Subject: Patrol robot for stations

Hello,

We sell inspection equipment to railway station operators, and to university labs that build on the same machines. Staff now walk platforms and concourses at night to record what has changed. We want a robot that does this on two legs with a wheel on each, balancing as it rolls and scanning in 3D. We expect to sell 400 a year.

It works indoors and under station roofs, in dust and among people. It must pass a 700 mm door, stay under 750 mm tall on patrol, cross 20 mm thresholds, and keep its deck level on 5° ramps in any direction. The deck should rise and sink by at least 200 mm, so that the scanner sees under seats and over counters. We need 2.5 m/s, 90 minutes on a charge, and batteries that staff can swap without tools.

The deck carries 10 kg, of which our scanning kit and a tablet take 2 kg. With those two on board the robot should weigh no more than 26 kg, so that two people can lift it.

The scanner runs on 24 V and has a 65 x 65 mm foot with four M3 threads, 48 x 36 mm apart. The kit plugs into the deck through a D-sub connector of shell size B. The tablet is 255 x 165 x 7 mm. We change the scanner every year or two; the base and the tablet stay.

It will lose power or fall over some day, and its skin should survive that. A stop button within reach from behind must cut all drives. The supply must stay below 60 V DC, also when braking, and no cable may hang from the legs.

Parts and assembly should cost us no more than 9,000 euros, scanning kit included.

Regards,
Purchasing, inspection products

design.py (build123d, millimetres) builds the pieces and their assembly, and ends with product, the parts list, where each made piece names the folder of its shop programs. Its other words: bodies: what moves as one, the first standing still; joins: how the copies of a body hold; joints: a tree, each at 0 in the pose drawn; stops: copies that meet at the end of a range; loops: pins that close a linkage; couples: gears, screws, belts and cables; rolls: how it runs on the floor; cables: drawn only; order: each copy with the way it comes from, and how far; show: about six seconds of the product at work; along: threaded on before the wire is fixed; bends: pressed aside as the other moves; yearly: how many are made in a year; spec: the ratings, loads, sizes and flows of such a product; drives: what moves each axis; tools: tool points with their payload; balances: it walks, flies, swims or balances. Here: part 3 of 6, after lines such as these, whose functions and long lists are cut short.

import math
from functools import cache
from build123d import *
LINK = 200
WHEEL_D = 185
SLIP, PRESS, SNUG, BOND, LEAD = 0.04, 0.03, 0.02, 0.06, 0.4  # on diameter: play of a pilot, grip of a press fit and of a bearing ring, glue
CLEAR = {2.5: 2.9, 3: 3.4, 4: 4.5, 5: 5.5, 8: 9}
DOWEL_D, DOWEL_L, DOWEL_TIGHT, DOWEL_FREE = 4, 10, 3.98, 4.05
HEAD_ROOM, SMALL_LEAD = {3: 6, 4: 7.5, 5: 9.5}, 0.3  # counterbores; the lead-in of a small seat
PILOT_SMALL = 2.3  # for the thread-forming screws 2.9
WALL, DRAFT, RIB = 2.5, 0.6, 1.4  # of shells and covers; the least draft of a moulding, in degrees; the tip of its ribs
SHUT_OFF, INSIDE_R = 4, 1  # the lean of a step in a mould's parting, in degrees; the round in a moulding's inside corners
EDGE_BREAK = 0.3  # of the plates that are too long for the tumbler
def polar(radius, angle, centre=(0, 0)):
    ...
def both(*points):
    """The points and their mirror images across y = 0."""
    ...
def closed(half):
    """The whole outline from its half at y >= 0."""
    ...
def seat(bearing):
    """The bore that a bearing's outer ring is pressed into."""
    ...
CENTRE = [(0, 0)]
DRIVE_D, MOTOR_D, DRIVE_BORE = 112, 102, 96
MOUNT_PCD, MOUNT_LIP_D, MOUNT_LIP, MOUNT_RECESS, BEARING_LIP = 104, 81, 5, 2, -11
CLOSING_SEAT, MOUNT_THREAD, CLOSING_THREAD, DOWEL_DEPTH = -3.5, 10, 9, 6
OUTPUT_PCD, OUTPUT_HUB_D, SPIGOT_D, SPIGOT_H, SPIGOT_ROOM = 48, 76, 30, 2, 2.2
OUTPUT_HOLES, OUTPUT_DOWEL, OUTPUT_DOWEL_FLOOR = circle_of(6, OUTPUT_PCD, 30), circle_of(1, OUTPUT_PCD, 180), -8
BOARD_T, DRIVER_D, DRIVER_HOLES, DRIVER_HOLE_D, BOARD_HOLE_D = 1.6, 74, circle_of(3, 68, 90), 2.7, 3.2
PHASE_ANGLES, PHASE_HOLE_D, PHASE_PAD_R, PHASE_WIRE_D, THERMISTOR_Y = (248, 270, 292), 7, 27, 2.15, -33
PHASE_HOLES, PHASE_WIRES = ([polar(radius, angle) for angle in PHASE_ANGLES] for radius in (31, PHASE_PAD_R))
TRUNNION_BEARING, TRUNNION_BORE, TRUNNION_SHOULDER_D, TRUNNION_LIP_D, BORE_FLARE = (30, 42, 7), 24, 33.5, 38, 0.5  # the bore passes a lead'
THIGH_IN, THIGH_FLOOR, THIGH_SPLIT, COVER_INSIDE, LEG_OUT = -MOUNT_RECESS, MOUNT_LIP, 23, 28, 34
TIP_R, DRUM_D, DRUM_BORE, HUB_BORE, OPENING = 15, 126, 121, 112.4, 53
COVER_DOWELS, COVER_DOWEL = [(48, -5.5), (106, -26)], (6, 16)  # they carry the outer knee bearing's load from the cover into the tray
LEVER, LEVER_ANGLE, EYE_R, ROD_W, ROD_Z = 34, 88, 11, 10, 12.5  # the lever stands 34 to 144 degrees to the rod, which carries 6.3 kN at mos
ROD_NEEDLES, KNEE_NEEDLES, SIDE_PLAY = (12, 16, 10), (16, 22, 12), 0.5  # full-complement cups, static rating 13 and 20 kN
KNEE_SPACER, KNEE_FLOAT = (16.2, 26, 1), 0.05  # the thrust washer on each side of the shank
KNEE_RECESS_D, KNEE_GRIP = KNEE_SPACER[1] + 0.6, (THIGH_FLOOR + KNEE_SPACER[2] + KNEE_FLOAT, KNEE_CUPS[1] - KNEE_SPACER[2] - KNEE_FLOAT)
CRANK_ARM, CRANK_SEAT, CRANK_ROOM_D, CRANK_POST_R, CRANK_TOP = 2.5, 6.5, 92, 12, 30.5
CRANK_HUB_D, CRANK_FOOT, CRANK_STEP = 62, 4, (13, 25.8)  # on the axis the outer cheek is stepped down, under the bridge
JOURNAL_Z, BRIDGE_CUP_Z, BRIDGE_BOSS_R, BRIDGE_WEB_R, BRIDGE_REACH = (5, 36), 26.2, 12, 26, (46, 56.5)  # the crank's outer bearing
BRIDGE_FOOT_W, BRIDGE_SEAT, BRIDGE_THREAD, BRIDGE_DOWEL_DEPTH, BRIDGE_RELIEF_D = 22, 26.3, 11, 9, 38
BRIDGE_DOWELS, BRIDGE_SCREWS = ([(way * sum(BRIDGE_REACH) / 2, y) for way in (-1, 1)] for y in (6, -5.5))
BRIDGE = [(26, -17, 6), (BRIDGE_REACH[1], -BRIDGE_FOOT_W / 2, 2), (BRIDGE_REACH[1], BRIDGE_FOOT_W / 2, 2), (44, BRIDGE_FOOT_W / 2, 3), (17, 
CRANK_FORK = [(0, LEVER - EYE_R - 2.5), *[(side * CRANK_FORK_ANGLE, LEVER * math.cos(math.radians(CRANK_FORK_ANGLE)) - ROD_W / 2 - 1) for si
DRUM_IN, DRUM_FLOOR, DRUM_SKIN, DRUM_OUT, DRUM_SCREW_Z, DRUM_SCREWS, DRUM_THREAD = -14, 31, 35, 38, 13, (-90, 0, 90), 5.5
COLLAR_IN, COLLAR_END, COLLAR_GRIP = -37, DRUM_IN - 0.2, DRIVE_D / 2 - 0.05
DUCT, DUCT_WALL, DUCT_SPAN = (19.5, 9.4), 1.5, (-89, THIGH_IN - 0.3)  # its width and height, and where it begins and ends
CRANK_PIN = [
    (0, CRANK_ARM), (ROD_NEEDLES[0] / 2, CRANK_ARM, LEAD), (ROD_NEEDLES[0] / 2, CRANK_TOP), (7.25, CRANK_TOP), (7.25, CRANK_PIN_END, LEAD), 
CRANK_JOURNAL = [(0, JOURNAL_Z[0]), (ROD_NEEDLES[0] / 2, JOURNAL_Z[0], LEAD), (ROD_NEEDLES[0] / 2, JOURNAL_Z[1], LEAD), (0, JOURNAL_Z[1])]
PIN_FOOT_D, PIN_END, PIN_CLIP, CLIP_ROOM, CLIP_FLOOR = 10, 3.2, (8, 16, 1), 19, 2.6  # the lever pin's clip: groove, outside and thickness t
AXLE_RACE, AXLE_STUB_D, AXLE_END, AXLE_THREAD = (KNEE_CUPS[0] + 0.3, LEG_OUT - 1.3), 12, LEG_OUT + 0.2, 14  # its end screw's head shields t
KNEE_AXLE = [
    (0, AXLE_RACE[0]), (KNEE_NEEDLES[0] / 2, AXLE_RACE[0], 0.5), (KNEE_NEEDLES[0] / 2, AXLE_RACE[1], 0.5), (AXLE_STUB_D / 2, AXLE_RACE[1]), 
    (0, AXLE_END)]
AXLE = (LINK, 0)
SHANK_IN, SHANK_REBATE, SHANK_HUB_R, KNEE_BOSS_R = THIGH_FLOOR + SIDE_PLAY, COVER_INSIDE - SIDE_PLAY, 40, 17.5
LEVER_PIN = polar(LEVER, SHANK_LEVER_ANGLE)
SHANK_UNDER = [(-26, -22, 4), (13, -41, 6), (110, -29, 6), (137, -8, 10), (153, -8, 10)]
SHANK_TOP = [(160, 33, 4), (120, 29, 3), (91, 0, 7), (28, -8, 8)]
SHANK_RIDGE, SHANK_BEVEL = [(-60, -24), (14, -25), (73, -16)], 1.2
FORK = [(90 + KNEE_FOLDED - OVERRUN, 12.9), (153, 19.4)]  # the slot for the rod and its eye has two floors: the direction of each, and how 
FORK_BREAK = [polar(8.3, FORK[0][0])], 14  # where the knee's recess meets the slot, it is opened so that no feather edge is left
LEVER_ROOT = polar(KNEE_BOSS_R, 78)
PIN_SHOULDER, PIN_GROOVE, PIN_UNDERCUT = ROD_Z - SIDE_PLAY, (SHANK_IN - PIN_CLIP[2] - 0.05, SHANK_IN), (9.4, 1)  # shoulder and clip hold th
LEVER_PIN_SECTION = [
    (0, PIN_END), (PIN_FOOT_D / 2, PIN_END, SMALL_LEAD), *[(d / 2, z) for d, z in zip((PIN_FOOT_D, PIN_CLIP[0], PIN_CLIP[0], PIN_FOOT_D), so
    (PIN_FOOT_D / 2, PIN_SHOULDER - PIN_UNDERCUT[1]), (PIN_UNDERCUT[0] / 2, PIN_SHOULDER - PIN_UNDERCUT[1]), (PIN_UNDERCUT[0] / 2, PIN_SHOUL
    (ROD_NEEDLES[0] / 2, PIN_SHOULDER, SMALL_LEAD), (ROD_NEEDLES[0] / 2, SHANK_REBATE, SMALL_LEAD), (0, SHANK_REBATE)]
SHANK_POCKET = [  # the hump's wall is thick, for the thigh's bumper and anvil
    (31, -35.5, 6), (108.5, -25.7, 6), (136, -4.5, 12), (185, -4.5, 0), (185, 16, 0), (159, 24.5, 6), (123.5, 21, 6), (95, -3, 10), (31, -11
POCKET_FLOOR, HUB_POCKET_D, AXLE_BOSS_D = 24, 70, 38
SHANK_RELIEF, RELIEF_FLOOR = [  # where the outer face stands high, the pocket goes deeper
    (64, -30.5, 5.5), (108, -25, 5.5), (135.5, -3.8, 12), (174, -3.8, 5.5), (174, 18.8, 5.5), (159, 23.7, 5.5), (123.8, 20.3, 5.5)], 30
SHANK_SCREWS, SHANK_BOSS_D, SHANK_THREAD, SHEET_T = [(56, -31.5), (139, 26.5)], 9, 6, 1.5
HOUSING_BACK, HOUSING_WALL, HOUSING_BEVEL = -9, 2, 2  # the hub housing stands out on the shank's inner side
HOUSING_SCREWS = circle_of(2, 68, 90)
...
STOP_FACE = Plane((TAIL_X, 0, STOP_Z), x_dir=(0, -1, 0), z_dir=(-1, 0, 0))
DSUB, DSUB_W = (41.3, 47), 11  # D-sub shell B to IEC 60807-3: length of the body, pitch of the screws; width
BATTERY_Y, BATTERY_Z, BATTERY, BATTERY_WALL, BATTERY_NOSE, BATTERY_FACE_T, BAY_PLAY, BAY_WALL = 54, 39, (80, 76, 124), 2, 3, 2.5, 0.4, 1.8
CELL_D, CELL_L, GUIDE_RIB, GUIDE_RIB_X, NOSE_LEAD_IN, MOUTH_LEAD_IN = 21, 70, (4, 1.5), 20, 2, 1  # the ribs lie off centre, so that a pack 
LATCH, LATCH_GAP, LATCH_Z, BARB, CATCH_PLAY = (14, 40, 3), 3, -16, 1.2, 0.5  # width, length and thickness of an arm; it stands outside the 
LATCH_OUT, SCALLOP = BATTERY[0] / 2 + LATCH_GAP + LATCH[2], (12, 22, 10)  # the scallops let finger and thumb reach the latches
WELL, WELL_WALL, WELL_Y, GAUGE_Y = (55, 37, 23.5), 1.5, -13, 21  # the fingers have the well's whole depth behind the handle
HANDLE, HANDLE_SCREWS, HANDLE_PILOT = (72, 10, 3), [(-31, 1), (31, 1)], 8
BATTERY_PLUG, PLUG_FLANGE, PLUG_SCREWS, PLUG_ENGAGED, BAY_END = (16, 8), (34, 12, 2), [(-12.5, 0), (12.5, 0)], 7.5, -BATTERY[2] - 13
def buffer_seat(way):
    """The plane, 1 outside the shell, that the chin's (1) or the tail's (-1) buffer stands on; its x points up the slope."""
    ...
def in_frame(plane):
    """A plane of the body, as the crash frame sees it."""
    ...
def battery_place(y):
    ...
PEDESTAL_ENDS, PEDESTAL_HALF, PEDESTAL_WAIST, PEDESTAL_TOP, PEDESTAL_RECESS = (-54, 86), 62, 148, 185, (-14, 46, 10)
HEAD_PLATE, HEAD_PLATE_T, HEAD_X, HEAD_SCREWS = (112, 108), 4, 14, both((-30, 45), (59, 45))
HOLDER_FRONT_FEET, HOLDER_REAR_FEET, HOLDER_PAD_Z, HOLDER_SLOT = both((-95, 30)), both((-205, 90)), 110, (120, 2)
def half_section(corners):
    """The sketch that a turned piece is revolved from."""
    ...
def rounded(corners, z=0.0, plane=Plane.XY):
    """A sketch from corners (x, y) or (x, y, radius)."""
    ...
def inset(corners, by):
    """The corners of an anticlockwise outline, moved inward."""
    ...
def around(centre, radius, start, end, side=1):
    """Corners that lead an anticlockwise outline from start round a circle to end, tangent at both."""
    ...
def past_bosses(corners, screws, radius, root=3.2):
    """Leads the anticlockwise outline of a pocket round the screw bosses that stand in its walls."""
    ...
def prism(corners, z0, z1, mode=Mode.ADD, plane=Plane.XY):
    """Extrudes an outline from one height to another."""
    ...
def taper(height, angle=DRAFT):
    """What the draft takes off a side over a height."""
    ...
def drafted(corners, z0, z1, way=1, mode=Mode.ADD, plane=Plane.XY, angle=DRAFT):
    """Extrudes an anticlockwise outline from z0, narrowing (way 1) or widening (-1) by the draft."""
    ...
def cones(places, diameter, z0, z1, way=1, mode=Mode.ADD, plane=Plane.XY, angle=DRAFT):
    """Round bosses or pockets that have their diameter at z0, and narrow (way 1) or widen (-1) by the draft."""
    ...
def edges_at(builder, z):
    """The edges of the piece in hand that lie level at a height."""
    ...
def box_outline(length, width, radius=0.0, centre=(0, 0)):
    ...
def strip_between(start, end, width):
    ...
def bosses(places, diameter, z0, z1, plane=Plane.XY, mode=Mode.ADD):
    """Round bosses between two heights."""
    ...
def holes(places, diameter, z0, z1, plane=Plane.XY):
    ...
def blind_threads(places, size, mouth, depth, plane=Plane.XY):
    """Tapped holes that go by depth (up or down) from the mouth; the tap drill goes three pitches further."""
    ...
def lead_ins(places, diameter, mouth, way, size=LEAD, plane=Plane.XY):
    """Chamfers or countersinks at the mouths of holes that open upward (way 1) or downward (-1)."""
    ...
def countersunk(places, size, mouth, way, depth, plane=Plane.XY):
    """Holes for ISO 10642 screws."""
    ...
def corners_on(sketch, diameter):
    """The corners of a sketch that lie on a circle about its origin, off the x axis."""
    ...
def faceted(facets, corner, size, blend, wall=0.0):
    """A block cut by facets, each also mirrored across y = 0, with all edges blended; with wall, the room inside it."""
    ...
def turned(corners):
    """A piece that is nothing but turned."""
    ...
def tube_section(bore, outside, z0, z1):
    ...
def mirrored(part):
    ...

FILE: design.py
def make_crank():
    """A fork: a post on the hub carries the outer cheek, so that the pin is held at both ends, and the journal. It lies under the drum."""
    top, pin_d = ROD_Z - SIDE_PLAY, ROD_NEEDLES[0] - PRESS
    with BuildPart() as crank:
        for radius, z0, z1 in ((CRANK_HUB_D / 2, CRANK_ARM, top), (CRANK_POST_R, top, CRANK_TOP)):
            with BuildSketch(Plane.XY.offset(z0)):
                Circle(radius)
                with Locations((LEVER, 0)):
                    Circle(EYE_R)
                lean = math.degrees(math.acos((radius - EYE_R) / LEVER))
                Polygon(*closed([polar(EYE_R, lean, (LEVER, 0)), polar(radius, lean)]), align=None)
            extrude(amount=z1 - z0)
        for angle, floor in CRANK_FORK:
            prism(box_outline(50, 140, 0, (floor + 25, 0)), top, THIGH_SPLIT, Mode.SUBTRACT, Plane.XY.rotated((0, 0, angle)))
        prism(box_outline(40, 40, 0, (CRANK_STEP[0] - 20, 0)), CRANK_STEP[1], CRANK_TOP, Mode.SUBTRACT)
        bosses(CENTRE, OUTPUT_HUB_D - 1, 0, CRANK_FOOT)
        holes(CENTRE, pin_d, JOURNAL_Z[0], CRANK_STEP[1])
        lead_ins(CENTRE, pin_d, CRANK_STEP[1], 1, SMALL_LEAD)
        holes(CENTRE, SPIGOT_D, 0, SPIGOT_ROOM)
        lead_ins(CENTRE, SPIGOT_D, 0, -1)
        holes(OUTPUT_HOLES, CLEAR[5], 0, top)
        holes(OUTPUT_HOLES, HEAD_ROOM[5], CRANK_SEAT, CRANK_TOP)
        holes(OUTPUT_DOWEL, DOWEL_FREE, 0, top)
        holes([(LEVER, 0)], pin_d, 0, CRANK_TOP)
        lead_ins([(LEVER, 0)], pin_d, CRANK_TOP, 1, SIDE_PLAY)
    return crank.part


def make_crank_pin():
    with BuildPart() as pin:
        revolve(half_section(CRANK_PIN), Axis.Z)
        fillet(pin.edges().filter_by(GeomType.CIRCLE).filter_by_position(Axis.Z, CRANK_TOP, CRANK_TOP).sort_by(SortBy.RADIUS)[0], SIDE_PLAY)
    return pin.part


def make_crank_journal():
    return turned(CRANK_JOURNAL)


def make_crank_bridge():
    """Lies along the rod, and holds the crank's outer bearing, so that the rod pulls between two bearings."""
    cup_d, cup_top, web = ROD_NEEDLES[1] - PRESS, BRIDGE_CUP_Z + ROD_NEEDLES[2], CRANK_TOP + SIDE_PLAY
    with BuildPart() as bridge:
        with BuildSketch(Plane.XY.offset(THIGH_SPLIT)) as plan:
            add(rounded([*BRIDGE, *[(-x, y, radius) for x, y, radius in reversed(BRIDGE)]]))
            Circle(BRIDGE_BOSS_R)
            fillet(corners_on(plan, 2 * BRIDGE_BOSS_R), 3.2)
        extrude(amount=web - THIGH_SPLIT)
        revolve(tube_section(2 * BRIDGE_WEB_R, DRUM_D, CRANK_TOP, web), Axis.Z, mode=Mode.SUBTRACT)
        bosses(CENTRE, 2 * BRIDGE_WEB_R, web, DRUM_SKIN - SIDE_PLAY)
        bosses(CENTRE, 2 * BRIDGE_BOSS_R, web, cup_top)
        holes(CENTRE, BRIDGE_RELIEF_D, THIGH_SPLIT, BRIDGE_CUP_Z)
        holes(CENTRE, cup_d, BRIDGE_CUP_Z, cup_top)
        lead_ins(CENTRE, cup_d, cup_top, 1, SMALL_LEAD)
        holes(BRIDGE_DOWELS, COVER_DOWEL[0] + SNUG, THIGH_SPLIT, CRANK_TOP)
        holes(BRIDGE_SCREWS, CLEAR[4], THIGH_SPLIT, CRANK_TOP)
        holes(BRIDGE_SCREWS, HEAD_ROOM[4], BRIDGE_SEAT, CRANK_TOP)
    return bridge.part


def make_lever_pin():
    """Stepped, with small chamfers so that it bears over the whole of both cheeks."""
    return turned(LEVER_PIN_SECTION)


def make_rod():
    eyes = [(0, 0), (LINK, 0)]
    with BuildPart() as rod:
        with BuildSketch() as plan:
            with Locations(*eyes):
                Circle(EYE_R)
            with Locations((LINK / 2, 0)):
                Rectangle(LINK, ROD_W)
            fillet(plan.vertices().filter_by(lambda v: abs(abs(v.Y) - ROD_W / 2) < 0.01), 12)
        extrude(amount=ROD_NEEDLES[2])
        holes(eyes, ROD_NEEDLES[1] - PRESS, 0, ROD_NEEDLES[2])
        lead_ins(eyes, ROD_NEEDLES[1] - PRESS, ROD_NEEDLES[2], 1, SMALL_LEAD)
    return rod.part


def make_knee_axle():
    with BuildPart() as axle:
        revolve(half_section(KNEE_AXLE), Axis.Z)
        blind_threads(CENTRE, 8, AXLE_END, -AXLE_THREAD)
    return axle.part


def make_knee_spacer():
    with BuildPart() as spacer:
        revolve(tube_section(*KNEE_SPACER[:2], 0, KNEE_SPACER[2]), Axis.Z)
    return spacer.part


def shank_outline():
    """The sketch of the shank: its beam, the knee's boss, the lever and the wheel's hub."""
    with BuildSketch() as plan:
        add(rounded([*SHANK_UNDER, (185, -20), (185, 20), *SHANK_TOP, (10, -4), LEVER_ROOT, *around(LEVER_PIN, EYE_R, LEVER_ROOT, SHANK_UNDER[0])]))
        Circle(KNEE_BOSS_R + 0.2)
        with Locations(AXLE):
            Circle(SHANK_HUB_R)
        on_rim = lambda v: abs(math.dist((v.X, v.Y), AXLE) - SHANK_HUB_R) < 0.01 and v.X < LINK or abs(math.hypot(v.X, v.Y) - KNEE_BOSS_R - 0.2) < 0.01 and v.Y < -1
        fillet(plan.vertices().filter_by(on_rim), 5.2)
    return plan.sketch


def make_shank_right():
    with BuildSketch() as hub_room:
        Circle(HUB_POCKET_D / 2)
        with Locations(*HOUSING_SCREWS):
            Circle(SHANK_BOSS_D / 2, mode=Mode.SUBTRACT)
        fillet(corners_on(hub_room, HUB_POCKET_D), 5.2)
    with BuildPart() as shank:
        extrude(Pos(0, 0, SHANK_IN) * shank_outline(), LEG_OUT - SHANK_IN, dir=(0, 0, 1))
        prism([SHANK_RIDGE[0], (*SHANK_RIDGE[1], 10), (*SHANK_RIDGE[2], 10), (150, 58), (-60, 58)], SHANK_REBATE, LEG_OUT, Mode.SUBTRACT)
        chamfer(shank.faces().sort_by(Axis.Z)[-1].edges(), SHANK_BEVEL)
        for angle, floor in FORK:
            prism(box_outline(50, 140, 0, (floor + 25, 0)), ROD_Z - SIDE_PLAY, THIGH_SPLIT, Mode.SUBTRACT, Plane.XY.rotated((0, 0, angle)))
        prism(past_bosses(SHANK_POCKET, SHANK_SCREWS[:1], SHANK_BOSS_D / 2), SHANK_IN, POCKET_FLOOR, Mode.SUBTRACT)
        extrude(Pos(*AXLE, SHANK_IN) * hub_room.sketch, RELIEF_FLOOR - SHANK_IN, dir=(0, 0, 1), mode=Mode.SUBTRACT)
        prism(SHANK_RELIEF, POCKET_FLOOR, RELIEF_FLOOR, Mode.SUBTRACT)
        bosses([AXLE], AXLE_BOSS_D, POCKET_FLOOR, RELIEF_FLOOR)
        with BuildSketch(Plane.XY.offset(SHANK_IN)):
            start, end, width = LEAD_NOTCH
            SlotArc(Edge.make_line(start, end), width)
        extrude(amount=LEAD_NOTCH_FLOOR - SHANK_IN, mode=Mode.SUBTRACT)
        holes(CENTRE, KNEE_RECESS_D, SHANK_IN, KNEE_GRIP[0])
        holes(CENTRE, KNEE_RECESS_D, KNEE_GRIP[1], SHANK_REBATE)
        holes(*FORK_BREAK, KNEE_GRIP[1], SHANK_REBATE)
        holes(CENTRE, KNEE_NEEDLES[0] - PRESS, *KNEE_GRIP)
        lead_ins(CENTRE, KNEE_NEEDLES[0] - PRESS, KNEE_GRIP[1], 1, SMALL_LEAD)
        holes([LEVER_PIN], PIN_FOOT_D - PRESS, SHANK_IN, PIN_SHOULDER)
        holes([LEVER_PIN], ROD_NEEDLES[0] - PRESS, THIGH_SPLIT, SHANK_REBATE)
        lead_ins([LEVER_PIN], ROD_NEEDLES[0] - PRESS, SHANK_REBATE, 1, SMALL_LEAD)
        hub = Plane((*AXLE, LEG_OUT))
        bosses(CENTRE, 35, 0, WHEEL_BEARING_Z[0], hub)
        holes(CENTRE, WHEEL_BEARING[0], -AXLE_PILOT, WHEEL_BEARING_Z[0], hub)
        lead_ins(CENTRE, WHEEL_BEARING[0], WHEEL_BEARING_Z[0], 1, SMALL_LEAD, hub)
        holes(CENTRE, AXLE_BORE, POCKET_FLOOR - LEG_OUT, 0, hub)
        lead_ins(CENTRE, AXLE_BORE, POCKET_FLOOR - LEG_OUT, -1, AXLE_FLARE, hub)
        holes(AXLE_HOLES, CLEAR[4], POCKET_FLOOR - LEG_OUT, 0, hub)
        holes(AXLE_DOWEL, DOWEL_FREE, POCKET_FLOOR - LEG_OUT, 0, hub)
        blind_threads(SHANK_SCREWS, 3, SHANK_IN, SHANK_THREAD)
        blind_threads(HOUSING_SCREWS, 3, SHANK_IN - LEG_OUT, SHANK_THREAD, hub)
    return shank.part


def make_shank_left():
    return mirrored(make_shank_right())


def make_shank_cover():
    """Closes the pocket on the shank's inner side, as far as the hub housing."""
    with BuildPart() as cover:
        extrude(shank_outline(), SHEET_T, dir=(0, 0, 1))
        prism([(-60, -60), (18, -60), (27, -16), (27, 60), (-60, 60)], 0, SHEET_T, Mode.SUBTRACT)
        holes([AXLE], 2 * SHANK_HUB_R + 0.6, 0, SHEET_T)
        prism(box_outline(2 * SHANK_HUB_R - 14, 100, 0, AXLE), 0, SHEET_T, Mode.SUBTRACT)
        holes(SHANK_SCREWS, CLEAR[3], 0, SHEET_T)
    return cover.part


def make_hub_housing():
    """A cup on the inner side of the shank's hub, over the axle's screws and the bend of the wheel's lead."""
    seat_z, floor = SHANK_IN - SHEET_T, HOUSING_BACK + HOUSING_WALL
    with BuildPart() as housing:
        cones(CENTRE, 2 * SHANK_HUB_R, SHANK_IN, HOUSING_BACK)
        chamfer(housing.faces().sort_by(Axis.Z)[0].edges(), HOUSING_BEVEL)
        cones(CENTRE, 2 * (SHANK_HUB_R - HOUSING_WALL), SHANK_IN, floor, mode=Mode.SUBTRACT)
        fillet(housing.faces().filter_by(Axis.Z).sort_by(Axis.Z)[1].edges(), INSIDE_R)
        cones(HOUSING_SCREWS, SHANK_BOSS_D + 0.5, SHANK_IN, floor, -1)
        cones(HOUSING_SCREWS, 6.4, seat_z, HOUSING_BACK, -1, Mode.SUBTRACT)
        holes(HOUSING_SCREWS, CLEAR[3], seat_z, SHANK_IN)
    return housing.part


def make_skid():
    """The strip under the shank on which the robot kneels."""
    outline = [*SHANK_UNDER, *SHANK_TOP]
    with BuildPart() as skid:
        prism(inset(outline, -SKID_T), -SKID_W / 2, SKID_W / 2)
        prism(outline, -SKID_W / 2, SKID_W / 2, Mode.SUBTRACT)
        prism([(SKID_SPAN[0], -60), (SKID_SPAN[1], -60), (SKID_SPAN[1], -14), (SKID_SPAN[0], -30)], -SKID_W / 2, SKID_W / 2, Mode.INTERSECT)
    return skid.part


def duct_section(height, start, way=1):
    """The half section of all that lies up to a height over the knee drive's outside; beyond the collar it widens (way 1) or narrows (-1)."""
    waist, shoulder, end = -53, -38, DUCT_SPAN[1]
    small, large = MOTOR_D / 2 + 0.1 + height, COLLAR_GRIP + height
    peak = large + taper(COLLAR_END - shoulder)
    return [(0, start), (small, start), (small + taper(waist - start, DRAFT if height else SHUT_OFF), waist), (large, shoulder), *[(peak, COLLAR_END)] * (way < 0), (peak + way * taper(end - COLLAR_END), end), (0, end)]


def duct_room(wall):
    """The duct's outer body, which is largest at the collar's end, or with a wall the way through it; both reach in toward the axis."""
    plan, start, way = box_outline(50, DUCT[0] - 2 * wall, 0, (-DRUM_D / 2, 0)), DUCT_SPAN[0] + wall, 1 if wall else -1
    with BuildPart() as room:
        drafted(plan, COLLAR_END, start)
        drafted(plan, COLLAR_END, DUCT_SPAN[1], -way)
        revolve(half_section(duct_section(DUCT[1] - wall, start, way)), Axis.Z, mode=Mode.INTERSECT)
    return room.part


def make_drum_collar():
    """Carries the drum on toward the neck; its duct covers the wheel's lead along the underside of the knee drive."""
    outside, inside = DRUM_D / 2, DRUM_D / 2 - 2
    with BuildPart() as collar:
        revolve(half_section([(COLLAR_GRIP - 1, COLLAR_IN), (58, COLLAR_IN), (outside - taper(COLLAR_END - COLLAR_IN - 5), COLLAR_IN + 5), (outside, COLLAR_END),
                              (inside, COLLAR_END), (inside - taper(COLLAR_END - COLLAR_IN - 6), COLLAR_IN + 6), (COLLAR_GRIP - 1, COLLAR_IN + 5)]), Axis.Z)
        fillet(edges_at(collar, COLLAR_IN + 6), INSIDE_R)
        add(duct_room(0))
        drafted(box_outline(8, DUCT[0], 0, (4 - inside, 0)), COLLAR_END, COLLAR_IN + 4.5, -1)
        add(duct_room(DUCT_WALL), mode=Mode.SUBTRACT)
        revolve(half_section(duct_section(0, DUCT_SPAN[0])), Axis.Z, mode=Mode.SUBTRACT)
    return collar.part


# ================================================================ wheel


def make_wheel_hub():
    with BuildPart() as hub:
        revolve(half_section(WHEEL_HUB), Axis.Z)
        blind_threads(RIM_HOLES, 3, RIM_END, -RIM_THREAD)
    return hub.part


def make_wheel_axle():
    """Hollow, with the stator's seat and the driver board's three posts in one piece."""
    with BuildPart() as axle:
        revolve(half_section(WHEEL_AXLE), Axis.Z)
        blind_threads(AXLE_HOLES, 4, AXLE_FOOT, AXLE_SCREW_THREAD)
        holes(AXLE_DOWEL, DOWEL_TIGHT, AXLE_FOOT, AXLE_FOOT + DOWEL_DEPTH + 1)
        bosses(DRIVER_HOLES, BOARD_POST_D, AXLE_WEB[1], BOARD_POST_TOP)
        holes(DRIVER_HOLES, 2.5, AXLE_WEB[0], BOARD_POST_TOP)
        holes(PHASE_HOLES, PHASE_HOLE_D, *AXLE_WEB)
        holes(OUTLET_RELIEF, OUTLET_RELIEF_D, OUTLET_RELIEF_FLOOR, AXLE_WEB[1])
    return axle.part


def make_wheel_spacer():
    return turned(WHEEL_SPACER)


def make_hub_cover():
    with BuildPart() as cover:
        revolve(half_section(HUB_COVER), Axis.Z)
        revolve(tube_section(HUB_SEAL_ROOT_D, RIM_D, *HUB_SEAL_GROOVE), Axis.Z, mode=Mode.SUBTRACT)
        holes(RIM_HOLES, CLEAR[3], RIM_END, HUB_COVER_OUT)
    return cover.part


def make_hub_cap():
    """Carries the encoder's magnet."""
    return turned(HUB_CAP)


def make_wheel_face():
    """A closed disc with five forked spokes; its rim is cored out from behind, between the screws."""
    with BuildPart() as hollow:
        revolve(tube_section(*FACE_HOLLOW, HUB_COVER_OUT, FACE_SEAT), Axis.Z)
        holes(RIM_HOLES, 10.5, HUB_COVER_OUT, FACE_SEAT)
    with BuildPart() as face:
        revolve(half_section([(8.3, HUB_COVER_OUT), (FACE_D / 2, HUB_COVER_OUT), (FACE_D / 2 - taper(FACE_OUT - HUB_COVER_OUT), FACE_OUT, 1), (FIELD_D / 2 + 1.5, FACE_OUT),
                              (FIELD_D / 2 - 1.5, FIELD_Z), (17, FIELD_Z), (14, FACE_OUT - 1), (CAP_D / 2 + 0.3, FACE_OUT - 1), (CAP_D / 2 + 0.3, FACE_OUT - 2.3),
                              (8.3, FACE_OUT - 2.3)]), Axis.Z)
        with BuildSketch(Plane.XY.offset(FIELD_Z)):
            with PolarLocations(0, SPOKES, 28):
                Polygon(*closed([(30, 0), (64, 15), (62, 24), (13, 5.5)]), align=None)
            with PolarLocations(54, SPOKES, 28):
                Rectangle(4, 24)
        extrude(amount=2.3)
        add(hollow.part, mode=Mode.SUBTRACT)
        drafted(box_outline(2 * GATE_SUNK, FACE_D / 4, 0, (FACE_D / 2, 0)), HUB_COVER_OUT, FACE_OUT, -1, Mode.SUBTRACT)
        holes(RIM_HOLES, CLEAR[3], HUB_COVER_OUT, FACE_OUT)
        holes(RIM_HOLES, 6.4, FACE_SEAT, FACE_OUT)
    return face.part


def make_tyre():
    """Solid and nearly smooth, with a bead round each side wall."""
    middle, half, tread, bore = (TYRE_IN + TYRE_OUT) / 2, (TYRE_OUT - TYRE_IN) / 2, WHEEL_D / 2, RIM_D / 2 + BOND / 2
    wall = lambda way: [(tread, middle + way * 4.5, 20), (tread - 5, middle + way * (half - 1), 6), (82.5, middle + way * (half - 1)),
                        (81.5, middle + way * half, 0.8), (FACE_D / 2 + 0.3, middle + way * half, 0.8)]
    with BuildPart() as tyre:
        corners = [*wall(1), (FACE_D / 2 + 0.3, HUB_COVER_OUT), (bore, HUB_COVER_OUT), (bore, HUB_WALL[0] + 2), (FACE_D / 2 + 0.3, HUB_WALL[0] + 2), *wall(-1)[::-1]]
        revolve(rounded(corners, plane=Plane.XZ), Axis.Z)
    return tyre.part


# ================================================================ frame: the bulkheads have x across the robot, y up, and z = 0 on the recess side


def bulkhead_blank(pockets):
    half = [(BULKHEAD_HALF, BELLY, 3), (BULKHEAD_HALF, 62, 6), (134, PLATE_Z, 6)]
    with BuildPart() as blank:
        prism([*half, *[(-x, y, radius) for x, y, radius in reversed(half)]], 0, BULKHEAD_T)
        chamfer(blank.faces().filter_by(Axis.Z).edges(), EDGE_BREAK)
        for length, width, x, y in pockets:
            for side in (-1, 1):
                prism(box_outline(length, width, 6.5, (side * x, y)), POCKET_SKIN, BULKHEAD_T, Mode.SUBTRACT)
        countersunk(SPINE_SCREWS, 4, BULKHEAD_T, 1, BULKHEAD_T)
        holes(LUG_SCREWS, CLEAR[4], 0, BULKHEAD_T)
        holes(SPINE_DOWELS, DOWEL_D + SNUG, 0, BULKHEAD_T)
        for plane, places, mouth, way in EDGE_THREADS:
            blind_threads(places, 4, mouth, way * EDGE_THREAD, plane)
    return blank.part


def make_front_bulkhead():
    """Carries both roll drives, and takes the brake resistors' heat."""
    with BuildPart() as bulkhead:
        add(bulkhead_blank(FRONT_POCKETS))
        holes(ROLL_AXES, DRIVE_D, BULKHEAD_T - MOUNT_RECESS, BULKHEAD_T)
        lead_ins(ROLL_AXES, DRIVE_D, BULKHEAD_T, 1)
        holes(ROLL_AXES, MOUNT_LIP_D, 0, BULKHEAD_T)
        holes(ROLL_MOUNT_HOLES, CLEAR[4], 0, BULKHEAD_T)
        holes(ROLL_DOWELS, DOWEL_FREE, 0, BULKHEAD_T)
        holes(RESISTOR_THREADS, 3, 0, BULKHEAD_T)
        holes(LOAD_THREADS, 4, 0, BULKHEAD_T)
    return bulkhead.part

def make_rear_bulkhead():
    """Carries the trunnions' bearings, the roll stops and the contactor; its pockets face the batteries."""
    with BuildPart() as bulkhead:
        add(bulkhead_blank(REAR_POCKETS))
        prism(box_outline(*LONE_POCKET), POCKET_SKIN, BULKHEAD_T, Mode.SUBTRACT)
        holes(ROLL_STOPS, 8, 0, BULKHEAD_T)
        holes(CONTACTOR_THREADS, 4, 0, BULKHEAD_T)
        holes(ROLL_AXES, seat(TRUNNION_BEARING), 0, TRUNNION_BEARING[2])
        lead_ins(ROLL_AXES, seat(TRUNNION_BEARING), 0, -1)
        holes(ROLL_AXES, TRUNNION_LIP_D, 0, BULKHEAD_T)
    return bulkhead.part


def make_spine():
    """A cross-braced web between the bulkheads, dowelled to both: it lines up the hips' roll bearings and carries the shear between them."""
    with BuildPart() as spine:
        prism(box_outline(2 * BULKHEAD_X, PLATE_Z - BELLY - 1, 0, (0, (PLATE_Z + BELLY) / 2)), -SPINE_T / 2, SPINE_T / 2)
        for window in SPINE_WINDOWS:
            prism(window, -SPINE_T / 2, SPINE_T / 2, Mode.SUBTRACT)
        for way in (-1, 1):
            blind_threads([(z, y) for y, z in SPINE_SCREWS + LUG_SCREWS], 4, way * BULKHEAD_X, -way * EDGE_THREAD, Plane.YZ)
            holes([(z, y) for y, z in SPINE_DOWELS], DOWEL_TIGHT, way * BULKHEAD_X, way * (BULKHEAD_X - DOWEL_DEPTH - 1), Plane.YZ)
    return spine.part


def make_top_plate():
    """Ties the bulkheads together and carries the boards, the computer and the mapping unit."""
    with BuildPart() as plate:
        prism(box_outline(PLATE_ENDS[1] - PLATE_ENDS[0], 2 * PLATE_HALF, 8, (sum(PLATE_ENDS) / 2, 0)), 0, PLATE_T)
        for x, length in PLATE_SLOTS:
            prism(box_outline(length, PLATE_SLOT_W, 5, (x, 0)), 0, PLATE_T, Mode.SUBTRACT)
        holes(PLATE_FIXINGS, CLEAR[4], 0, PLATE_T)
        holes(PEDESTAL_SCREWS + LOAD_PILLARS, CLEAR[4], 0, PLATE_T)
        holes(BOARD_FIXINGS, 3, 0, PLATE_T)
        holes(COMPUTER_FIXINGS, CLEAR[3], 0, PLATE_T)
    return plate.part


def make_keel():
    """Ties the bulkheads together from below."""
    with BuildPart() as keel:
        prism(box_outline(2 * SHELL_X + 4, 2 * KEEL_HALF, 3), 0, PLATE_T)
        holes(KEEL_FIXINGS, CLEAR[4], 0, PLATE_T)
        for way in (-1, 1):
            prism(box_outline(10, FRAME_SLOT[0], 1, (way * (SHELL_X + 5), 0)), 0, PLATE_T, Mode.SUBTRACT)
            prism(box_outline(*KEEL_WINDOW, (way * KEEL_WINDOW_X, 0)), 0, PLATE_T, Mode.SUBTRACT)
    return keel.part


def frame_arm(way):
    """The crash frame's outline on one side, from the bar's lower corner round buffer seat and lug to its upper corner."""
    on_seat = lambda along, inward: Vector(tuple(buffer_seat(way).from_local_coords((along, 0, -inward)))[::2])
    outer, under_keel = SHELL_X + LUG_T, BELLY - PLATE_T
    low, tip, high = Vector(way * outer, under_keel - FRAME_BAR), on_seat(SEAT_W / 2, 5), Vector(way * outer, STRUT_TOP)
    crotch = inset([tuple(corner)[:2] for corner in (low, tip, high)[::way]], FRAME_BAR)[1][:2]
    seat_corners = [(tip + (low - tip).normalized() * (SEAT_W + 5), 5), (on_seat(-SEAT_W / 2, 0), 1), (on_seat(SEAT_W / 2, 0), 1), (tip, 2)]
    lug = [(outer, STRUT_TOP, 1), (outer, PLATE_Z - 1, 1), (SHELL_X, PLATE_Z - 1, 1), (SHELL_X, STRUT_TOP - FRAME_BAR + 3, 1)]
    heel = [(outer, under_keel, 2), (outer, under_keel + FRAME_HEEL, 1), (SHELL_X + HEEL_PLAY, under_keel + FRAME_HEEL, 1), (SHELL_X + HEEL_PLAY, under_keel, 0)]
    sided = lambda corners: [(way * x, z, radius) for x, z, radius in corners]
    return [(low.X, low.Y, 10), *[(at.X, at.Y, radius) for at, radius in seat_corners], *sided(lug), (*crotch, 3), *sided(heel)]


def make_crash_frame():
    """Takes a fall on chin or tail past the shells: a strut leads from each buffer to the top of a bulkhead, and a tie to the bar under the keel."""
    with BuildPart() as frame:
        prism([*frame_arm(1), *frame_arm(-1)[::-1]], 0, FRAME_T)
        for way in (-1, 1):
            holes([(z, FRAME_T / 2) for _, z in LUG_SCREWS], CLEAR[4], way * SHELL_X, way * (SHELL_X + LUG_T), Plane.YZ)
            blind_threads(CENTRE, 4, 0, -SEAT_THREAD, in_frame(buffer_seat(way)))
    return frame.part


def make_load_bracket():
    """Lies under the top plate's edge, holds two of the load's pillars, and is screwed to the front bulkhead."""
    with BuildPart() as bracket:
        prism(LOAD_BRACKET, -LOAD_BRACKET_T / 2, LOAD_BRACKET_T / 2, plane=Plane.XZ)
        holes([(x, 0) for x in LOAD_X], 4, PLATE_Z - LOAD_ARM, PLATE_Z)
        holes([(0, LOAD_THREADS[0][1])], CLEAR[4], SHELL_X, SHELL_X + LOAD_LUG, Plane.YZ)
    return bracket.part


def make_foot_plate():
    """Screwed under a bulkhead's edge, so that a landing goes into the frame."""
    length, width, thick = FOOT_PLATE
    with BuildPart() as plate:
        prism(box_outline(length, width, 4, (FOOT_REACH - 1, 0)), 0, thick)
        countersunk(FOOT_HOLES, 4, 0, -1, thick)
        holes(FOOT_THREAD, 4, 0, thick)
    return plate.part


def bare_board(size, screws):
    with BuildPart() as board:
        prism(box_outline(*size, BOARD_CORNER), 0, BOARD_T)
        holes(screws, BOARD_HOLE_D, 0, BOARD_T)
    return board.part


def make_power_board():
    return bare_board(POWER_BOARD, POWER_HOLES)


def make_motion_board():
    return bare_board(MOTION_BOARD, MOTION_HOLES)


# ================================================================ shells and deck


def rim_outline():
    return closed([*FRONT_PLAN, *REAR_PLAN])


def end_side(way, wall):
    """What lies beyond a shell's end wall, in the side view: outside it, or with a wall inside it."""
    foot, rim = (SHELL_X + thick * bool(wall) for thick in END_WALL_T)
    at = lambda z: (way * (foot + (rim - foot) * (z - BELLY) / (RIM_Z - BELLY)), z)
    return [at(BELLY - 20), at(DECK_Z), (0, DECK_Z), (0, BELLY - 20)][::way]


def ledge_side(way, low, high):
    """The side view of what lies between two heights over the underside of a shell's ledges, which falls away from the bulkhead by the draft."""
    at = lambda reach, up: (way * (SHELL_X + reach), END_WALL[1] + up - taper(reach))
    return [at(0, low), at(200, low), at(200, high), at(0, high)][::way]


@cache
def front_skin(wall):
    """The front shell's outer body, or with a wall the room inside it."""
    plan = lambda lean, narrow, z: rounded(inset(closed([(NOSE_X - lean, FRONT_PLAN[0][1] - narrow, FRONT_PLAN[0][2]),
                                                         (FRONT_PLAN[1][0] - lean / 2, HALF_WIDTH - narrow, FRONT_PLAN[1][2]),
                                                         (SHELL_X - 20, HALF_WIDTH - narrow)]), wall), z)
    with BuildPart() as skin:
        loft([plan(NOSE_LEAN, FLANK_LEAN, BELLY - 1), plan(0, 0, RIM_Z + 1)], ruled=True)
        prism(inset([(SHELL_X - 10, BELLY - 0.1), (*CHIN[1], 12), (*CHIN[0], 6), (300, 30), (300, 120), (SHELL_X - 10, 120)], wall), -200, 200, Mode.INTERSECT, Plane.XZ)
        prism(end_side(1, wall), -200, 200, Mode.SUBTRACT, Plane.XZ)
    return skin.part


@cache
def rear_skin(wall):
    """The rim's plan sweeps down and forward into a wedge on each flank, whose edge is a broad blend; the block that holds the batteries stands out behind them."""
    wedge_plan = lambda corners, z: rounded(inset(closed([(20 - SHELL_X, corners[0][1]), *corners]), wall), z)
    block_plan = lambda half, z: rounded(inset(closed([(20 - SHELL_X, half + taper(TAIL_X + SHELL_X - 20)), (-300, half - taper(TAIL_X + 300))]), wall), z)
    floor = [BLOCK_HEEL[0], BLOCK_HEEL[1], (10 - SHELL_X, BELLY - 0.15), (10 - SHELL_X, 120)]
    with BuildPart() as block:
        loft([block_plan(BLOCK_HALF - BLOCK_LEAN, BELLY - 1), block_plan(BLOCK_HALF, RIM_Z + 1)], ruled=True)
        prism(inset([*floor, (TAIL_X, 120)], wall), -200, 200, Mode.INTERSECT, Plane.XZ)
        fillet(block.edges().filter_by(lambda e: e.center().X < BLOCK_HEEL[1][0] - 10 and e.center().Z < RIM_Z), 6 - wall)
    with BuildPart() as skin:
        loft([wedge_plan(WEDGE_FOOT, BELLY - 1), wedge_plan(REAR_PLAN, RIM_Z + 0.2)], ruled=True)
        prism(inset([*floor, (-300, 120), (-300, BRIM_Z + 1), (TAIL_X, BRIM_Z)], wall), -200, 200, Mode.INTERSECT, Plane.XZ)
        add(block.part)
        prism(end_side(-1, wall), -200, 200, Mode.SUBTRACT, Plane.XZ)
    return skin.part


def shell_opening(way):
    """What the opening takes out of a shell's end wall."""
    half, reach = [(SHELL_OPENING, BELLY + WALL), (SHELL_OPENING, END_WALL[1]), END_WALL, (END_WALL[0], DECK_Z)], END_WALL_T[0] + 0.5
    with BuildPart() as opening:
        drafted([*half, *[(-y, z) for y, z in reversed(half)]], way * reach, -way, -1, plane=Plane.YZ.offset(way * SHELL_X))
    return opening.part


def shell_tabs(way):
    """The four tabs that lap over the bulkhead's edges, before they are drilled."""
    end, (width, thick, length) = Plane.YZ.offset(way * SHELL_X), TAB
    with BuildPart() as tabs:
        for side in (-1, 1):
            drafted(box_outline(thick, width, 0, (side * (BULKHEAD_HALF + thick / 2), SHELL_SCREW_Z)), 0, -way * length, plane=end)
            drafted(box_outline(width, thick, 0, (side * SHELL_SCREW_Y, BELLY - thick / 2)), 0, -way * length, plane=end)
            prism([(way * SHELL_X, BELLY + 1), (way * SHELL_X, BELLY - thick), (way * (SHELL_X + length), BELLY + 1)], side * SHELL_SCREW_Y - width / 2,
                  side * SHELL_SCREW_Y + width / 2, plane=Plane.XZ)
    return tabs.part


def shell_ledges(way, skin, roots):
    """Ribbed ledges, each from its root (x, y) to the shell's far wall."""
    with BuildPart() as ledges:
        for x, y in roots:
            prism(strip_between((x, y), (way * 280, y), LEDGE[0]), END_WALL[1] - 10, RIM_Z)
        prism(ledge_side(way, 0, LEDGE[1]), -200, 200, Mode.INTERSECT, Plane.XZ)
        for x, y in roots:
            drafted(strip_between((x + way, y), (way * 280, y), RIB), BRIM_Z - 5, END_WALL[1], -1)
        add(skin, mode=Mode.INTERSECT)
    return ledges.part


def shell_bosses(way, deck_screws, ledges):
    """What the two shells have alike: the opening toward the bulkhead, the tabs that are screwed to it from outside, the crash frame's ways, and the bosses for the deck."""
    screw_x = way * (SHELL_X - BULKHEAD_T / 2)
    add(shell_opening(way), mode=Mode.SUBTRACT)
    add([shell_tabs(way), ledges])
    holes([(screw_x, SHELL_SCREW_Z)], CLEAR[4], -HALF_WIDTH, HALF_WIDTH, Plane.XZ)
    holes(both((screw_x, SHELL_SCREW_Y)), CLEAR[4], BELLY - TAB[1], BELLY)
    prism(box_outline(2 * FRAME_SLOT[1], FRAME_SLOT[0], 2, (way * SHELL_X, 0)), BELLY - 1, BELLY + 2 * WALL, Mode.SUBTRACT)
    prism(box_outline(FRAME_SLOT[2], FRAME_SLOT[0], 2, (buffer_seat(way).origin.X - way * 6, 0)), BELLY, STOP_Z - STOP_D / 2, Mode.SUBTRACT)
    cones([SHELL_SPRUES[way]], SPRUE_D, BELLY - TAB[1], BELLY + WALL, -1)
    cones(deck_screws, DECK_BOSS[0], RIM_Z, END_WALL[1], -1)
    holes(deck_screws, PILOT_SMALL, RIM_Z - DECK_BOSS[1], RIM_Z)
    prism(box_outline(600, 400), RIM_Z, RIM_Z + 40, Mode.SUBTRACT)


def strip_side(x):
    """The side of the body, beyond x, that a light strip runs round."""
    return box_outline(200, 400, 0, (x + math.copysign(100, x), 0))


def strip_rebate(x):
    """The side view of what a light strip takes from a shell's rim; its end leans for the mould."""
    way, foot, top = math.copysign(1, x), RIM_Z - STRIP_H, RIM_Z + 1
    return [(x, foot), (x + way * 200, foot), (x + way * 200, top), (x - way * taper(top - foot, SHUT_OFF), top)]


def make_front_shell():
    with BuildPart() as shell:
        add(front_skin(0))
        add(front_skin(WALL), mode=Mode.SUBTRACT)
        prism(strip_rebate(FRONT_STRIP_X), -200, 200, Mode.SUBTRACT, Plane.XZ)
        shell_bosses(1, FRONT_DECK_SCREWS, shell_ledges(1, front_skin(WALL / 2), [(x - 4 if abs(y) < END_WALL[0] else SHELL_X, y) for x, y in FRONT_DECK_SCREWS]))
        for x, y in both(*[(VENT_X + k * VENT_PITCH, 140) for k in range(VENTS)]):
            prism(box_outline(*VENT, 1.5, (x, VENT_Z)), y - 20, y + 20, Mode.SUBTRACT, Plane.XZ)
        # the stereo camera and the two rangers
        ahead = Plane(NOSE.origin, x_dir=(0, 1, 0), z_dir=(1, 0, 0))
        holes(CAMERA_SCREWS, CLEAR[3] + 0.2, -WALL - 1, 1, ahead)
        loft([rounded(inset(box_outline(*WINDOW[:2], 4.8), -play), z, NOSE) for play, z in ((0.2, 0.5 - WINDOW[2]), (0.4, 0.5))], ruled=True, mode=Mode.SUBTRACT)
        prism(box_outline(WINDOW[0] - 5, WINDOW[1] - 5, 3), -WALL - 1, 2, Mode.SUBTRACT, ahead)
        for ranger in RANGERS:
            prism(box_outline(RANGER_WINDOW, 10.4, 1, tuple(CHIN_FACE.from_local_coords((*ranger, -WALL / 2)))[:2]), BELLY, 0, Mode.SUBTRACT)
    return shell.part


def bay_room(bay):
    """What a battery takes of its bay: the tapered tube with its guide grooves, the latches' channels, the scallops and the socket's hole."""
    width, height = BATTERY[0] + 2 * BAY_PLAY, BATTERY[1] + 2 * BAY_PLAY
    with BuildPart() as room:
        drafted(box_outline(width, height, 4.4), 0, BAY_END, plane=bay)
        loft([rounded(inset(box_outline(width, height, 4.4), -flare), z, bay) for flare, z in ((-0.2, -MOUTH_LEAD_IN - 0.2), (MOUTH_LEAD_IN, 0))], ruled=True)
        drafted(box_outline(GUIDE_RIB[0] + 2 * BAY_PLAY, height + 2 * GUIDE_RIB[1], 0, (GUIDE_RIB_X, 0)), 0, BAY_END, plane=bay)
        drafted(box_outline(2 * (LATCH_OUT + BAY_PLAY), LATCH[0] + 2), 0, -LATCH[1] - 10, plane=bay)
        drafted(box_outline(2 * (LATCH_OUT + SCALLOP[0]), SCALLOP[1], 4), 0, -SCALLOP[2], plane=bay)
        prism(box_outline(BATTERY_PLUG[0] + 1, BATTERY_PLUG[1] + 1), BAY_END - WALL, BAY_END, plane=bay)
        bosses(PLUG_SCREWS, PILOT_SMALL, BAY_END - 9, BAY_END, bay)
    return room.part


def make_rear_shell():
    flank_screws, tail_screws = REAR_DECK_SCREWS[:2], REAR_DECK_SCREWS[2:]
    bays, (width, height) = [battery_place(y) for y in (-BATTERY_Y, BATTERY_Y)], (side + 2 * (BAY_PLAY + BAY_WALL) for side in BATTERY[:2])
    with BuildPart() as webs:  # under the bays
        for bay in bays:
            drafted(box_outline(RIB, 2 * height, 0, (0, 1 - 1.5 * height + taper(BAY_END))), BAY_END + 30, 0, -1, plane=bay)
        add(rear_skin(WALL / 2), mode=Mode.INTERSECT)
    with BuildPart() as shell:
        add(rear_skin(0))
        add(rear_skin(WALL), mode=Mode.SUBTRACT)
        prism(strip_rebate(REAR_STRIP_X), -200, 200, Mode.SUBTRACT, Plane.XZ)
        shell_bosses(-1, flank_screws, shell_ledges(-1, rear_skin(WALL / 2), [(-SHELL_X, y) for _, y in flank_screws]))
        # the two battery bays, with guide grooves, catches and sockets
        add(webs.part)
        for bay in bays:
            drafted(box_outline(width, height, 6.2), -1, BAY_END - WALL, plane=bay)
            drafted(box_outline(GUIDE_RIB[0] + 2 * (BAY_PLAY + BAY_WALL), height + 2 * GUIDE_RIB[1], 0, (GUIDE_RIB_X, 0)), -1, BAY_END - 1, plane=bay)
            drafted(box_outline(2 * (LATCH_OUT + BAY_PLAY + WALL), LATCH[0] + 6, 1), -SCALLOP[2], LATCH_Z + CATCH_PLAY, plane=bay)
            drafted(box_outline(2 * (LATCH_OUT + SCALLOP[0] + 4), SCALLOP[1] + 2 * BAY_WALL, 1), -1, -SCALLOP[2] - BAY_WALL, plane=bay)
            cones(PLUG_SCREWS, 6, BAY_END, BAY_END - 9, plane=bay)
        for x, y in tail_screws:
            drafted(box_outline(DECK_BOSS[0] + 1, 5, 0, (-y, BRIM_Z + 0.5 - STOP_Z)), TAIL_X - x, -1, -1, plane=STOP_FACE)
        cones(tail_screws, DECK_BOSS[0], RIM_Z, BRIM_Z - 2.5, -1)
        holes(tail_screws, PILOT_SMALL, BRIM_Z - 1.5, RIM_Z)
        for bay in bays:
            add(bay_room(bay), mode=Mode.SUBTRACT)
            for x in (-28, 28):  # the pack stops on these ribs, not on its plug
                drafted(box_outline(2, 20, 0, (x, 0)), BAY_END, -BATTERY[2], plane=bay)
        holes(CENTRE, STOP_D + 0.3, -WALL - 1, 1, STOP_FACE)
    return shell.part


@cache
def deck_facets(wall):
    """The deck as one faceted body, or with a wall the room under it."""
    return faceted(DECK_FACETS, (-300, -200, 30), (600, 400, 100), DECK_BLEND, wall)


@cache
def deck_skin(wall):
    """The same within the rim, and less the recesses over the hips."""
    with BuildPart() as skin:
        add(deck_facets(wall))
        drafted(inset(rim_outline(), wall), RIM_Z - wall, DECK_Z + 1, mode=Mode.INTERSECT)
        for outline in (RECESS[::-1], [(x, -y, radius) for x, y, radius in RECESS]):
            prism(inset(outline, wall), RIM_Z - 10, DECK_Z + 1, Mode.SUBTRACT)
    return skin.part


def end_deck(way, screws):
    """What the front and the rear deck have alike: their shell, a ledge for the centre cover, sunk screw seats, and end walls toward the hip wells."""
    seam = closed(SEAM)
    with BuildPart() as ledge:
        add(deck_facets(1))
        add(deck_facets(WALL + DECK_LEDGE[1]), mode=Mode.SUBTRACT)
        prism(inset(seam, -DECK_LEDGE[0]), RIM_Z + 8, DECK_Z, Mode.INTERSECT)
        prism(inset(seam, DECK_LEDGE[0]), RIM_Z, DECK_Z, Mode.SUBTRACT)
        prism(strip_side(way * DECK_LEDGE_X), RIM_Z, DECK_Z, Mode.INTERSECT)
    with BuildPart() as rebate:
        prism(inset(seam, -SEAM_GAP), RIM_Z, DECK_Z + 1)
        add(deck_facets(WALL + 0.2), mode=Mode.SUBTRACT)
    with BuildPart() as seats:
        cones(screws, DECK_SEAT_D[0], RIM_Z, DECK_Z, -1)
        for side in (-1, 1):
            drafted(box_outline(WALL - 0.5, 27.5, 0, (way * (SHELL_X + WALL / 2), side * (END_WALL[0] + 18))), RIM_Z, DECK_Z, -1)
        add(deck_skin(0.5), mode=Mode.INTERSECT)
    with BuildPart() as deck:
        add(deck_skin(0))
        add(deck_skin(WALL), mode=Mode.SUBTRACT)
        prism(box_outline(300, 400, 0, (way * 150, 0)), RIM_Z, DECK_Z + 1, Mode.INTERSECT)
        add(ledge.part)
        add(rebate.part, mode=Mode.SUBTRACT)
        add(seats.part)
        holes(screws, 3.2, RIM_Z, DECK_Z)
        cones(screws, DECK_SEAT_D[1], DECK_SEAT, DECK_Z, -1, Mode.SUBTRACT)
    return deck.part


def port_outline():
    return box_outline(*PORT, 5, (PORT_X, 0))


def make_front_deck():
    with BuildPart() as well:
        drafted(inset(port_outline(), -WALL), PORT_Z - WALL, DECK_Z, -1)
        cones(PORT_SCALLOP, PORT_SCALLOP_D + 2 * WALL, PORT_Z + 0.5, DECK_Z, -1)
        cones(PORT_SCREWS, 6, PORT_Z - 8, PORT_Z, -1)
        add(deck_skin(0.5), mode=Mode.INTERSECT)
    with BuildPart() as deck:
        add([end_deck(1, FRONT_DECK_SCREWS), well.part])
        drafted(port_outline(), PORT_Z, DECK_Z + 1, -1, Mode.SUBTRACT)
        cones(PORT_SCALLOP, PORT_SCALLOP_D, PORT_Z + 3, DECK_Z + 1, -1, Mode.SUBTRACT)  # room for a finger
        prism(box_outline(PORT[0] - 4, PORT[1] - 24, 3, (PORT_X, 0)), RIM_Z, PORT_Z, Mode.SUBTRACT)
        holes(PORT_SCREWS, PILOT_SMALL, RIM_Z, PORT_Z)
    return deck.part


def make_rear_deck():
    with BuildPart() as deck:
        add(end_deck(-1, REAR_DECK_SCREWS))
        cones(HOLDER_REAR_FEET, 8, HOLDER_PAD_Z, HOLDER_PAD_Z - 4, -1)
        cones(HOLDER_REAR_FEET, 6, HOLDER_PAD_Z - 9, HOLDER_PAD_Z - 3, -1)
        holes(HOLDER_REAR_FEET, PILOT_SMALL, RIM_Z, HOLDER_PAD_Z)
    return deck.part


def make_centre_cover():
    """Its skirts come down on the top plate and on both bulkheads, and shut the boards off from the hip wells."""
    with BuildPart() as ribs:
        for side in (-1, 1):
            drafted(box_outline(2 * RIB_X + 40, RIB_T, 0, (0, side * RIB_Y)), DECK_Z, RIB_FOOT)
            drafted(box_outline(RIB_T, RIB_SPAN, 0, (side * RIB_X, 0)), DECK_Z, RIB_FOOT)
            drafted(box_outline(2 * SHELL_X, RIB_T, 0, (0, side * SKIRT_Y)), DECK_Z, SKIRT_FOOT)
            for x in (1.3 - SHELL_X, SHELL_X - 1.3):
                drafted(strip_between((x, side * SKIRT_Y), (x, side * END_WALL[0]), RIB_T), DECK_Z, PLATE_Z + 0.5)
        prism(box_outline(200, 2 * PLATE_HALF + 0.6), PLATE_Z, SKIRT_FOOT, Mode.SUBTRACT)
        add(deck_facets(1), mode=Mode.INTERSECT)
    with BuildPart() as cover:
        add(deck_skin(0))
        add(deck_skin(WALL), mode=Mode.SUBTRACT)
        prism(closed(SEAM), RIM_Z, DECK_Z + 1, Mode.INTERSECT)
        add(ribs.part)
        bosses(PEDESTAL_SCREWS, 10, PLATE_Z + PLATE_T + PILLAR_L, DECK_Z - 1)
        holes(PEDESTAL_SCREWS, CLEAR[4], RIM_Z, DECK_Z)
        holes(LOAD_PILLARS, LOAD_PILLAR_ROOM, RIM_Z, DECK_Z)
        cones(HOLDER_FRONT_FEET, 6, DECK_Z - 8, DECK_Z - 1, -1)
        holes(HOLDER_FRONT_FEET, PILOT_SMALL, RIM_Z, DECK_Z)
        for side in (-1, 1):
            prism(box_outline(2 * SEAM[0][0] + 2, PANEL_LINE[0], 0, (0, side * FLAT_HALF)), DECK_Z - PANEL_LINE[1], DECK_Z, Mode.SUBTRACT)
        round_recess = cover.faces().filter_by(lambda face: abs(face.normal_at().Z) < 0.001 and abs(face.center().X) < BULKHEAD_X and abs(face.center().Y) > RECESS[3][1] - 1)
        chamfer([max(face.edges(), key=lambda edge: edge.center().Z) for face in round_recess], RECESS_BEVEL)
    return cover.part


def light_strip(x, outer, inner):
    with BuildPart() as strip:
        prism(inset(rim_outline(), outer), 0, STRIP_H)
        prism(inset(rim_outline(), inner), 0, STRIP_H, Mode.SUBTRACT)
        prism(strip_side(x + math.copysign(0.3, x)), 0, STRIP_H, Mode.INTERSECT)
    return strip.part


def make_front_strip():
    return light_strip(FRONT_STRIP_X, -STRIP_PROUD, STRIP_W - STRIP_PROUD)


def make_rear_strip():
    return light_strip(REAR_STRIP_X, -STRIP_PROUD, STRIP_W - STRIP_PROUD)


def make_port_panel():
    with BuildPart() as panel:
        prism(box_outline(PORT[0] - 0.8, PORT[1] - 0.8, 4.6), 0, SHEET_T)
        prism(box_outline(DSUB_W + 0.4, DSUB[0] - 0.6, 2, (PORT_PLUG_X - PORT_X, 0)), 0, SHEET_T, Mode.SUBTRACT)
        holes(both((PORT_PLUG_X - PORT_X, DSUB[1] / 2)), 3.2, 0, SHEET_T)
        for x, y in USB_SOCKETS:
            prism(box_outline(4.4, 10.4, 2, (x - PORT_X, y)), 0, SHEET_T, Mode.SUBTRACT)
        holes([(x - PORT_X, y) for x, y in PORT_SCREWS], 3.2, 0, SHEET_T)
    return panel.part


def make_camera_window():
    """In front of the stereo camera."""
    with BuildPart() as window:
        prism(box_outline(*WINDOW[:2], 4.8), 0, WINDOW[2])
    return window.part


# ================================================================ batteries


def latch_plan():
    """The outline, at the mouth, within which both latches lie."""
    return box_outline(2 * LATCH_OUT + 12, LATCH[0])


def make_battery_case():
    """A tapered box, open at the mouth, with a chamfered nose, two guide ribs, and a springing latch outside each side wall."""
    (width, height, length), mouth = BATTERY, -BATTERY_FACE_T
    outline, lean = box_outline(width, height, 4), taper(LATCH[1])
    with BuildPart() as latches:
        for x in (-1, 1):
            wall, inside, side, barb = width / 2, LATCH_OUT - LATCH[2], LATCH_OUT, LATCH_OUT + BAY_PLAY + BARB
            arm = [(wall - 1, mouth), (wall - 1, -LATCH[1] - 9), (side - lean, -LATCH[1] - 2), (side, LATCH_Z - 5), (barb, LATCH_Z - 0.6), (barb, LATCH_Z), (side, LATCH_Z),
                   (side - taper(LATCH_Z), 0), (inside, 0), (inside - lean, -LATCH[1], 0.8), (wall + lean, -LATCH[1], 0.8), (wall, mouth)]
            prism([(x * reach, *rest) for reach, *rest in arm], -LATCH[0], LATCH[0], plane=Plane.XZ)
        drafted(latch_plan(), 0, -LATCH[1] - 10, mode=Mode.INTERSECT, angle=SHUT_OFF)
    with BuildPart() as case:
        drafted(outline, mouth, -length)
        chamfer(case.faces().sort_by(Axis.Z)[0].edges(), NOSE_LEAD_IN)
        rib = lambda sunk, z: rounded(inset(box_outline(GUIDE_RIB[0], height + 2 * (GUIDE_RIB[1] - sunk), 0, (GUIDE_RIB_X, 0)), taper(z - mouth)), z)
        loft([rib(0, mouth), rib(0, 12 - length), rib(GUIDE_RIB[1] + 0.5, 4 - length)], ruled=True)
        add(latches.part)
        drafted(inset(outline, BATTERY_WALL), mouth, BATTERY_NOSE - length, mode=Mode.SUBTRACT)
        fillet(edges_at(case, BATTERY_NOSE - length), INSIDE_R)
        cones(PLUG_SCREWS, 6, BATTERY_NOSE - length, 10 - length)
        holes(PLUG_SCREWS, PILOT_SMALL, -length, 8.5 - length)
        prism(box_outline(BATTERY_PLUG[0] + 0.4, BATTERY_PLUG[1] + 0.4), -length, BATTERY_NOSE - length, Mode.SUBTRACT)
    return case.part


def finger_well():
    return box_outline(*WELL[:2], 5, (0, WELL_Y))

def make_battery_face():
    """The case's lid, with a closed finger well, a button and four charge lights."""
    width, height, _ = BATTERY
    with BuildPart() as face:
        prism(box_outline(width, height, 4), -BATTERY_FACE_T, 0)
        drafted(inset(finger_well(), -WELL_WALL), 0, -WELL[2] - WELL_WALL)
        fillet(edges_at(face, -WELL[2] - WELL_WALL), INSIDE_R + WELL_WALL)
        fillet(face.faces().filter_by(Axis.Z).sort_by(Axis.Z)[1].inner_wires()[0].edges(), INSIDE_R)
        cones(HANDLE_SCREWS, 6, -BATTERY_FACE_T, -HANDLE_PILOT - WELL_WALL)
        drafted(finger_well(), 0, -WELL[2], mode=Mode.SUBTRACT)
        fillet(edges_at(face, -WELL[2]), INSIDE_R)
        holes(HANDLE_SCREWS, PILOT_SMALL, -HANDLE_PILOT, 0)
        prism(box_outline(48, 13, 6, (0, GAUGE_Y)), -1, 0, Mode.SUBTRACT)
        holes([(16, GAUGE_Y)], 8.4, -BATTERY_FACE_T, 0)
        holes([(-18 + 7 * k, GAUGE_Y) for k in range(4)], 2.4, -BATTERY_FACE_T, 0)
    return face.part


def make_battery_handle():
    """Lies across the finger well."""
    with BuildPart() as handle:
        prism(box_outline(*HANDLE[:2], 4, (0, HANDLE_SCREWS[0][1])), 0, HANDLE[2])
        holes(HANDLE_SCREWS, 3.2, 0, HANDLE[2])
    return handle.part


# ================================================================ mapping unit and tablet holder


def pedestal_skin(wall):
    (rear, front), top = PEDESTAL_ENDS, PEDESTAL_TOP
    plan = lambda z, ends, half, corner, radius: rounded(inset(closed([
        (ends[1], half - corner, radius), (ends[1] - corner, half, radius), (ends[0] + corner, half, radius), (ends[0], half - corner, radius)]), wall), z)
    with BuildPart() as skin:
        loft([plan(DECK_Z + wall, (rear + 1, front), PEDESTAL_HALF, 7, 5), plan(PEDESTAL_WAIST, (rear, front + 1), PEDESTAL_HALF + 1, 9, 5),
              plan(top + wall / 10, (HEAD_X - HEAD_PLATE[0] / 2 - 1, HEAD_X + HEAD_PLATE[0] / 2 + 2), HEAD_PLATE[1] / 2 + 1, 4.5, 4)], ruled=True)
        left, right, _ = PEDESTAL_RECESS
        bay = [(left - 12, DECK_Z - 4), (right + 12, DECK_Z - 4), (right + 7, PEDESTAL_WAIST, 6), (right, top - 7, 5), (left, top - 7, 5), (left - 7, PEDESTAL_WAIST, 6)]
        for side in (-1, 1):
            floor, mouth = (side * (PEDESTAL_HALF - PEDESTAL_RECESS[2] + k - wall) for k in (0, 14))
            loft([rounded(inset(bay, 3 - wall), floor, Plane.XZ), rounded(inset(bay, -3 - wall), mouth, Plane.XZ)], ruled=True, mode=Mode.SUBTRACT)
    return skin.part
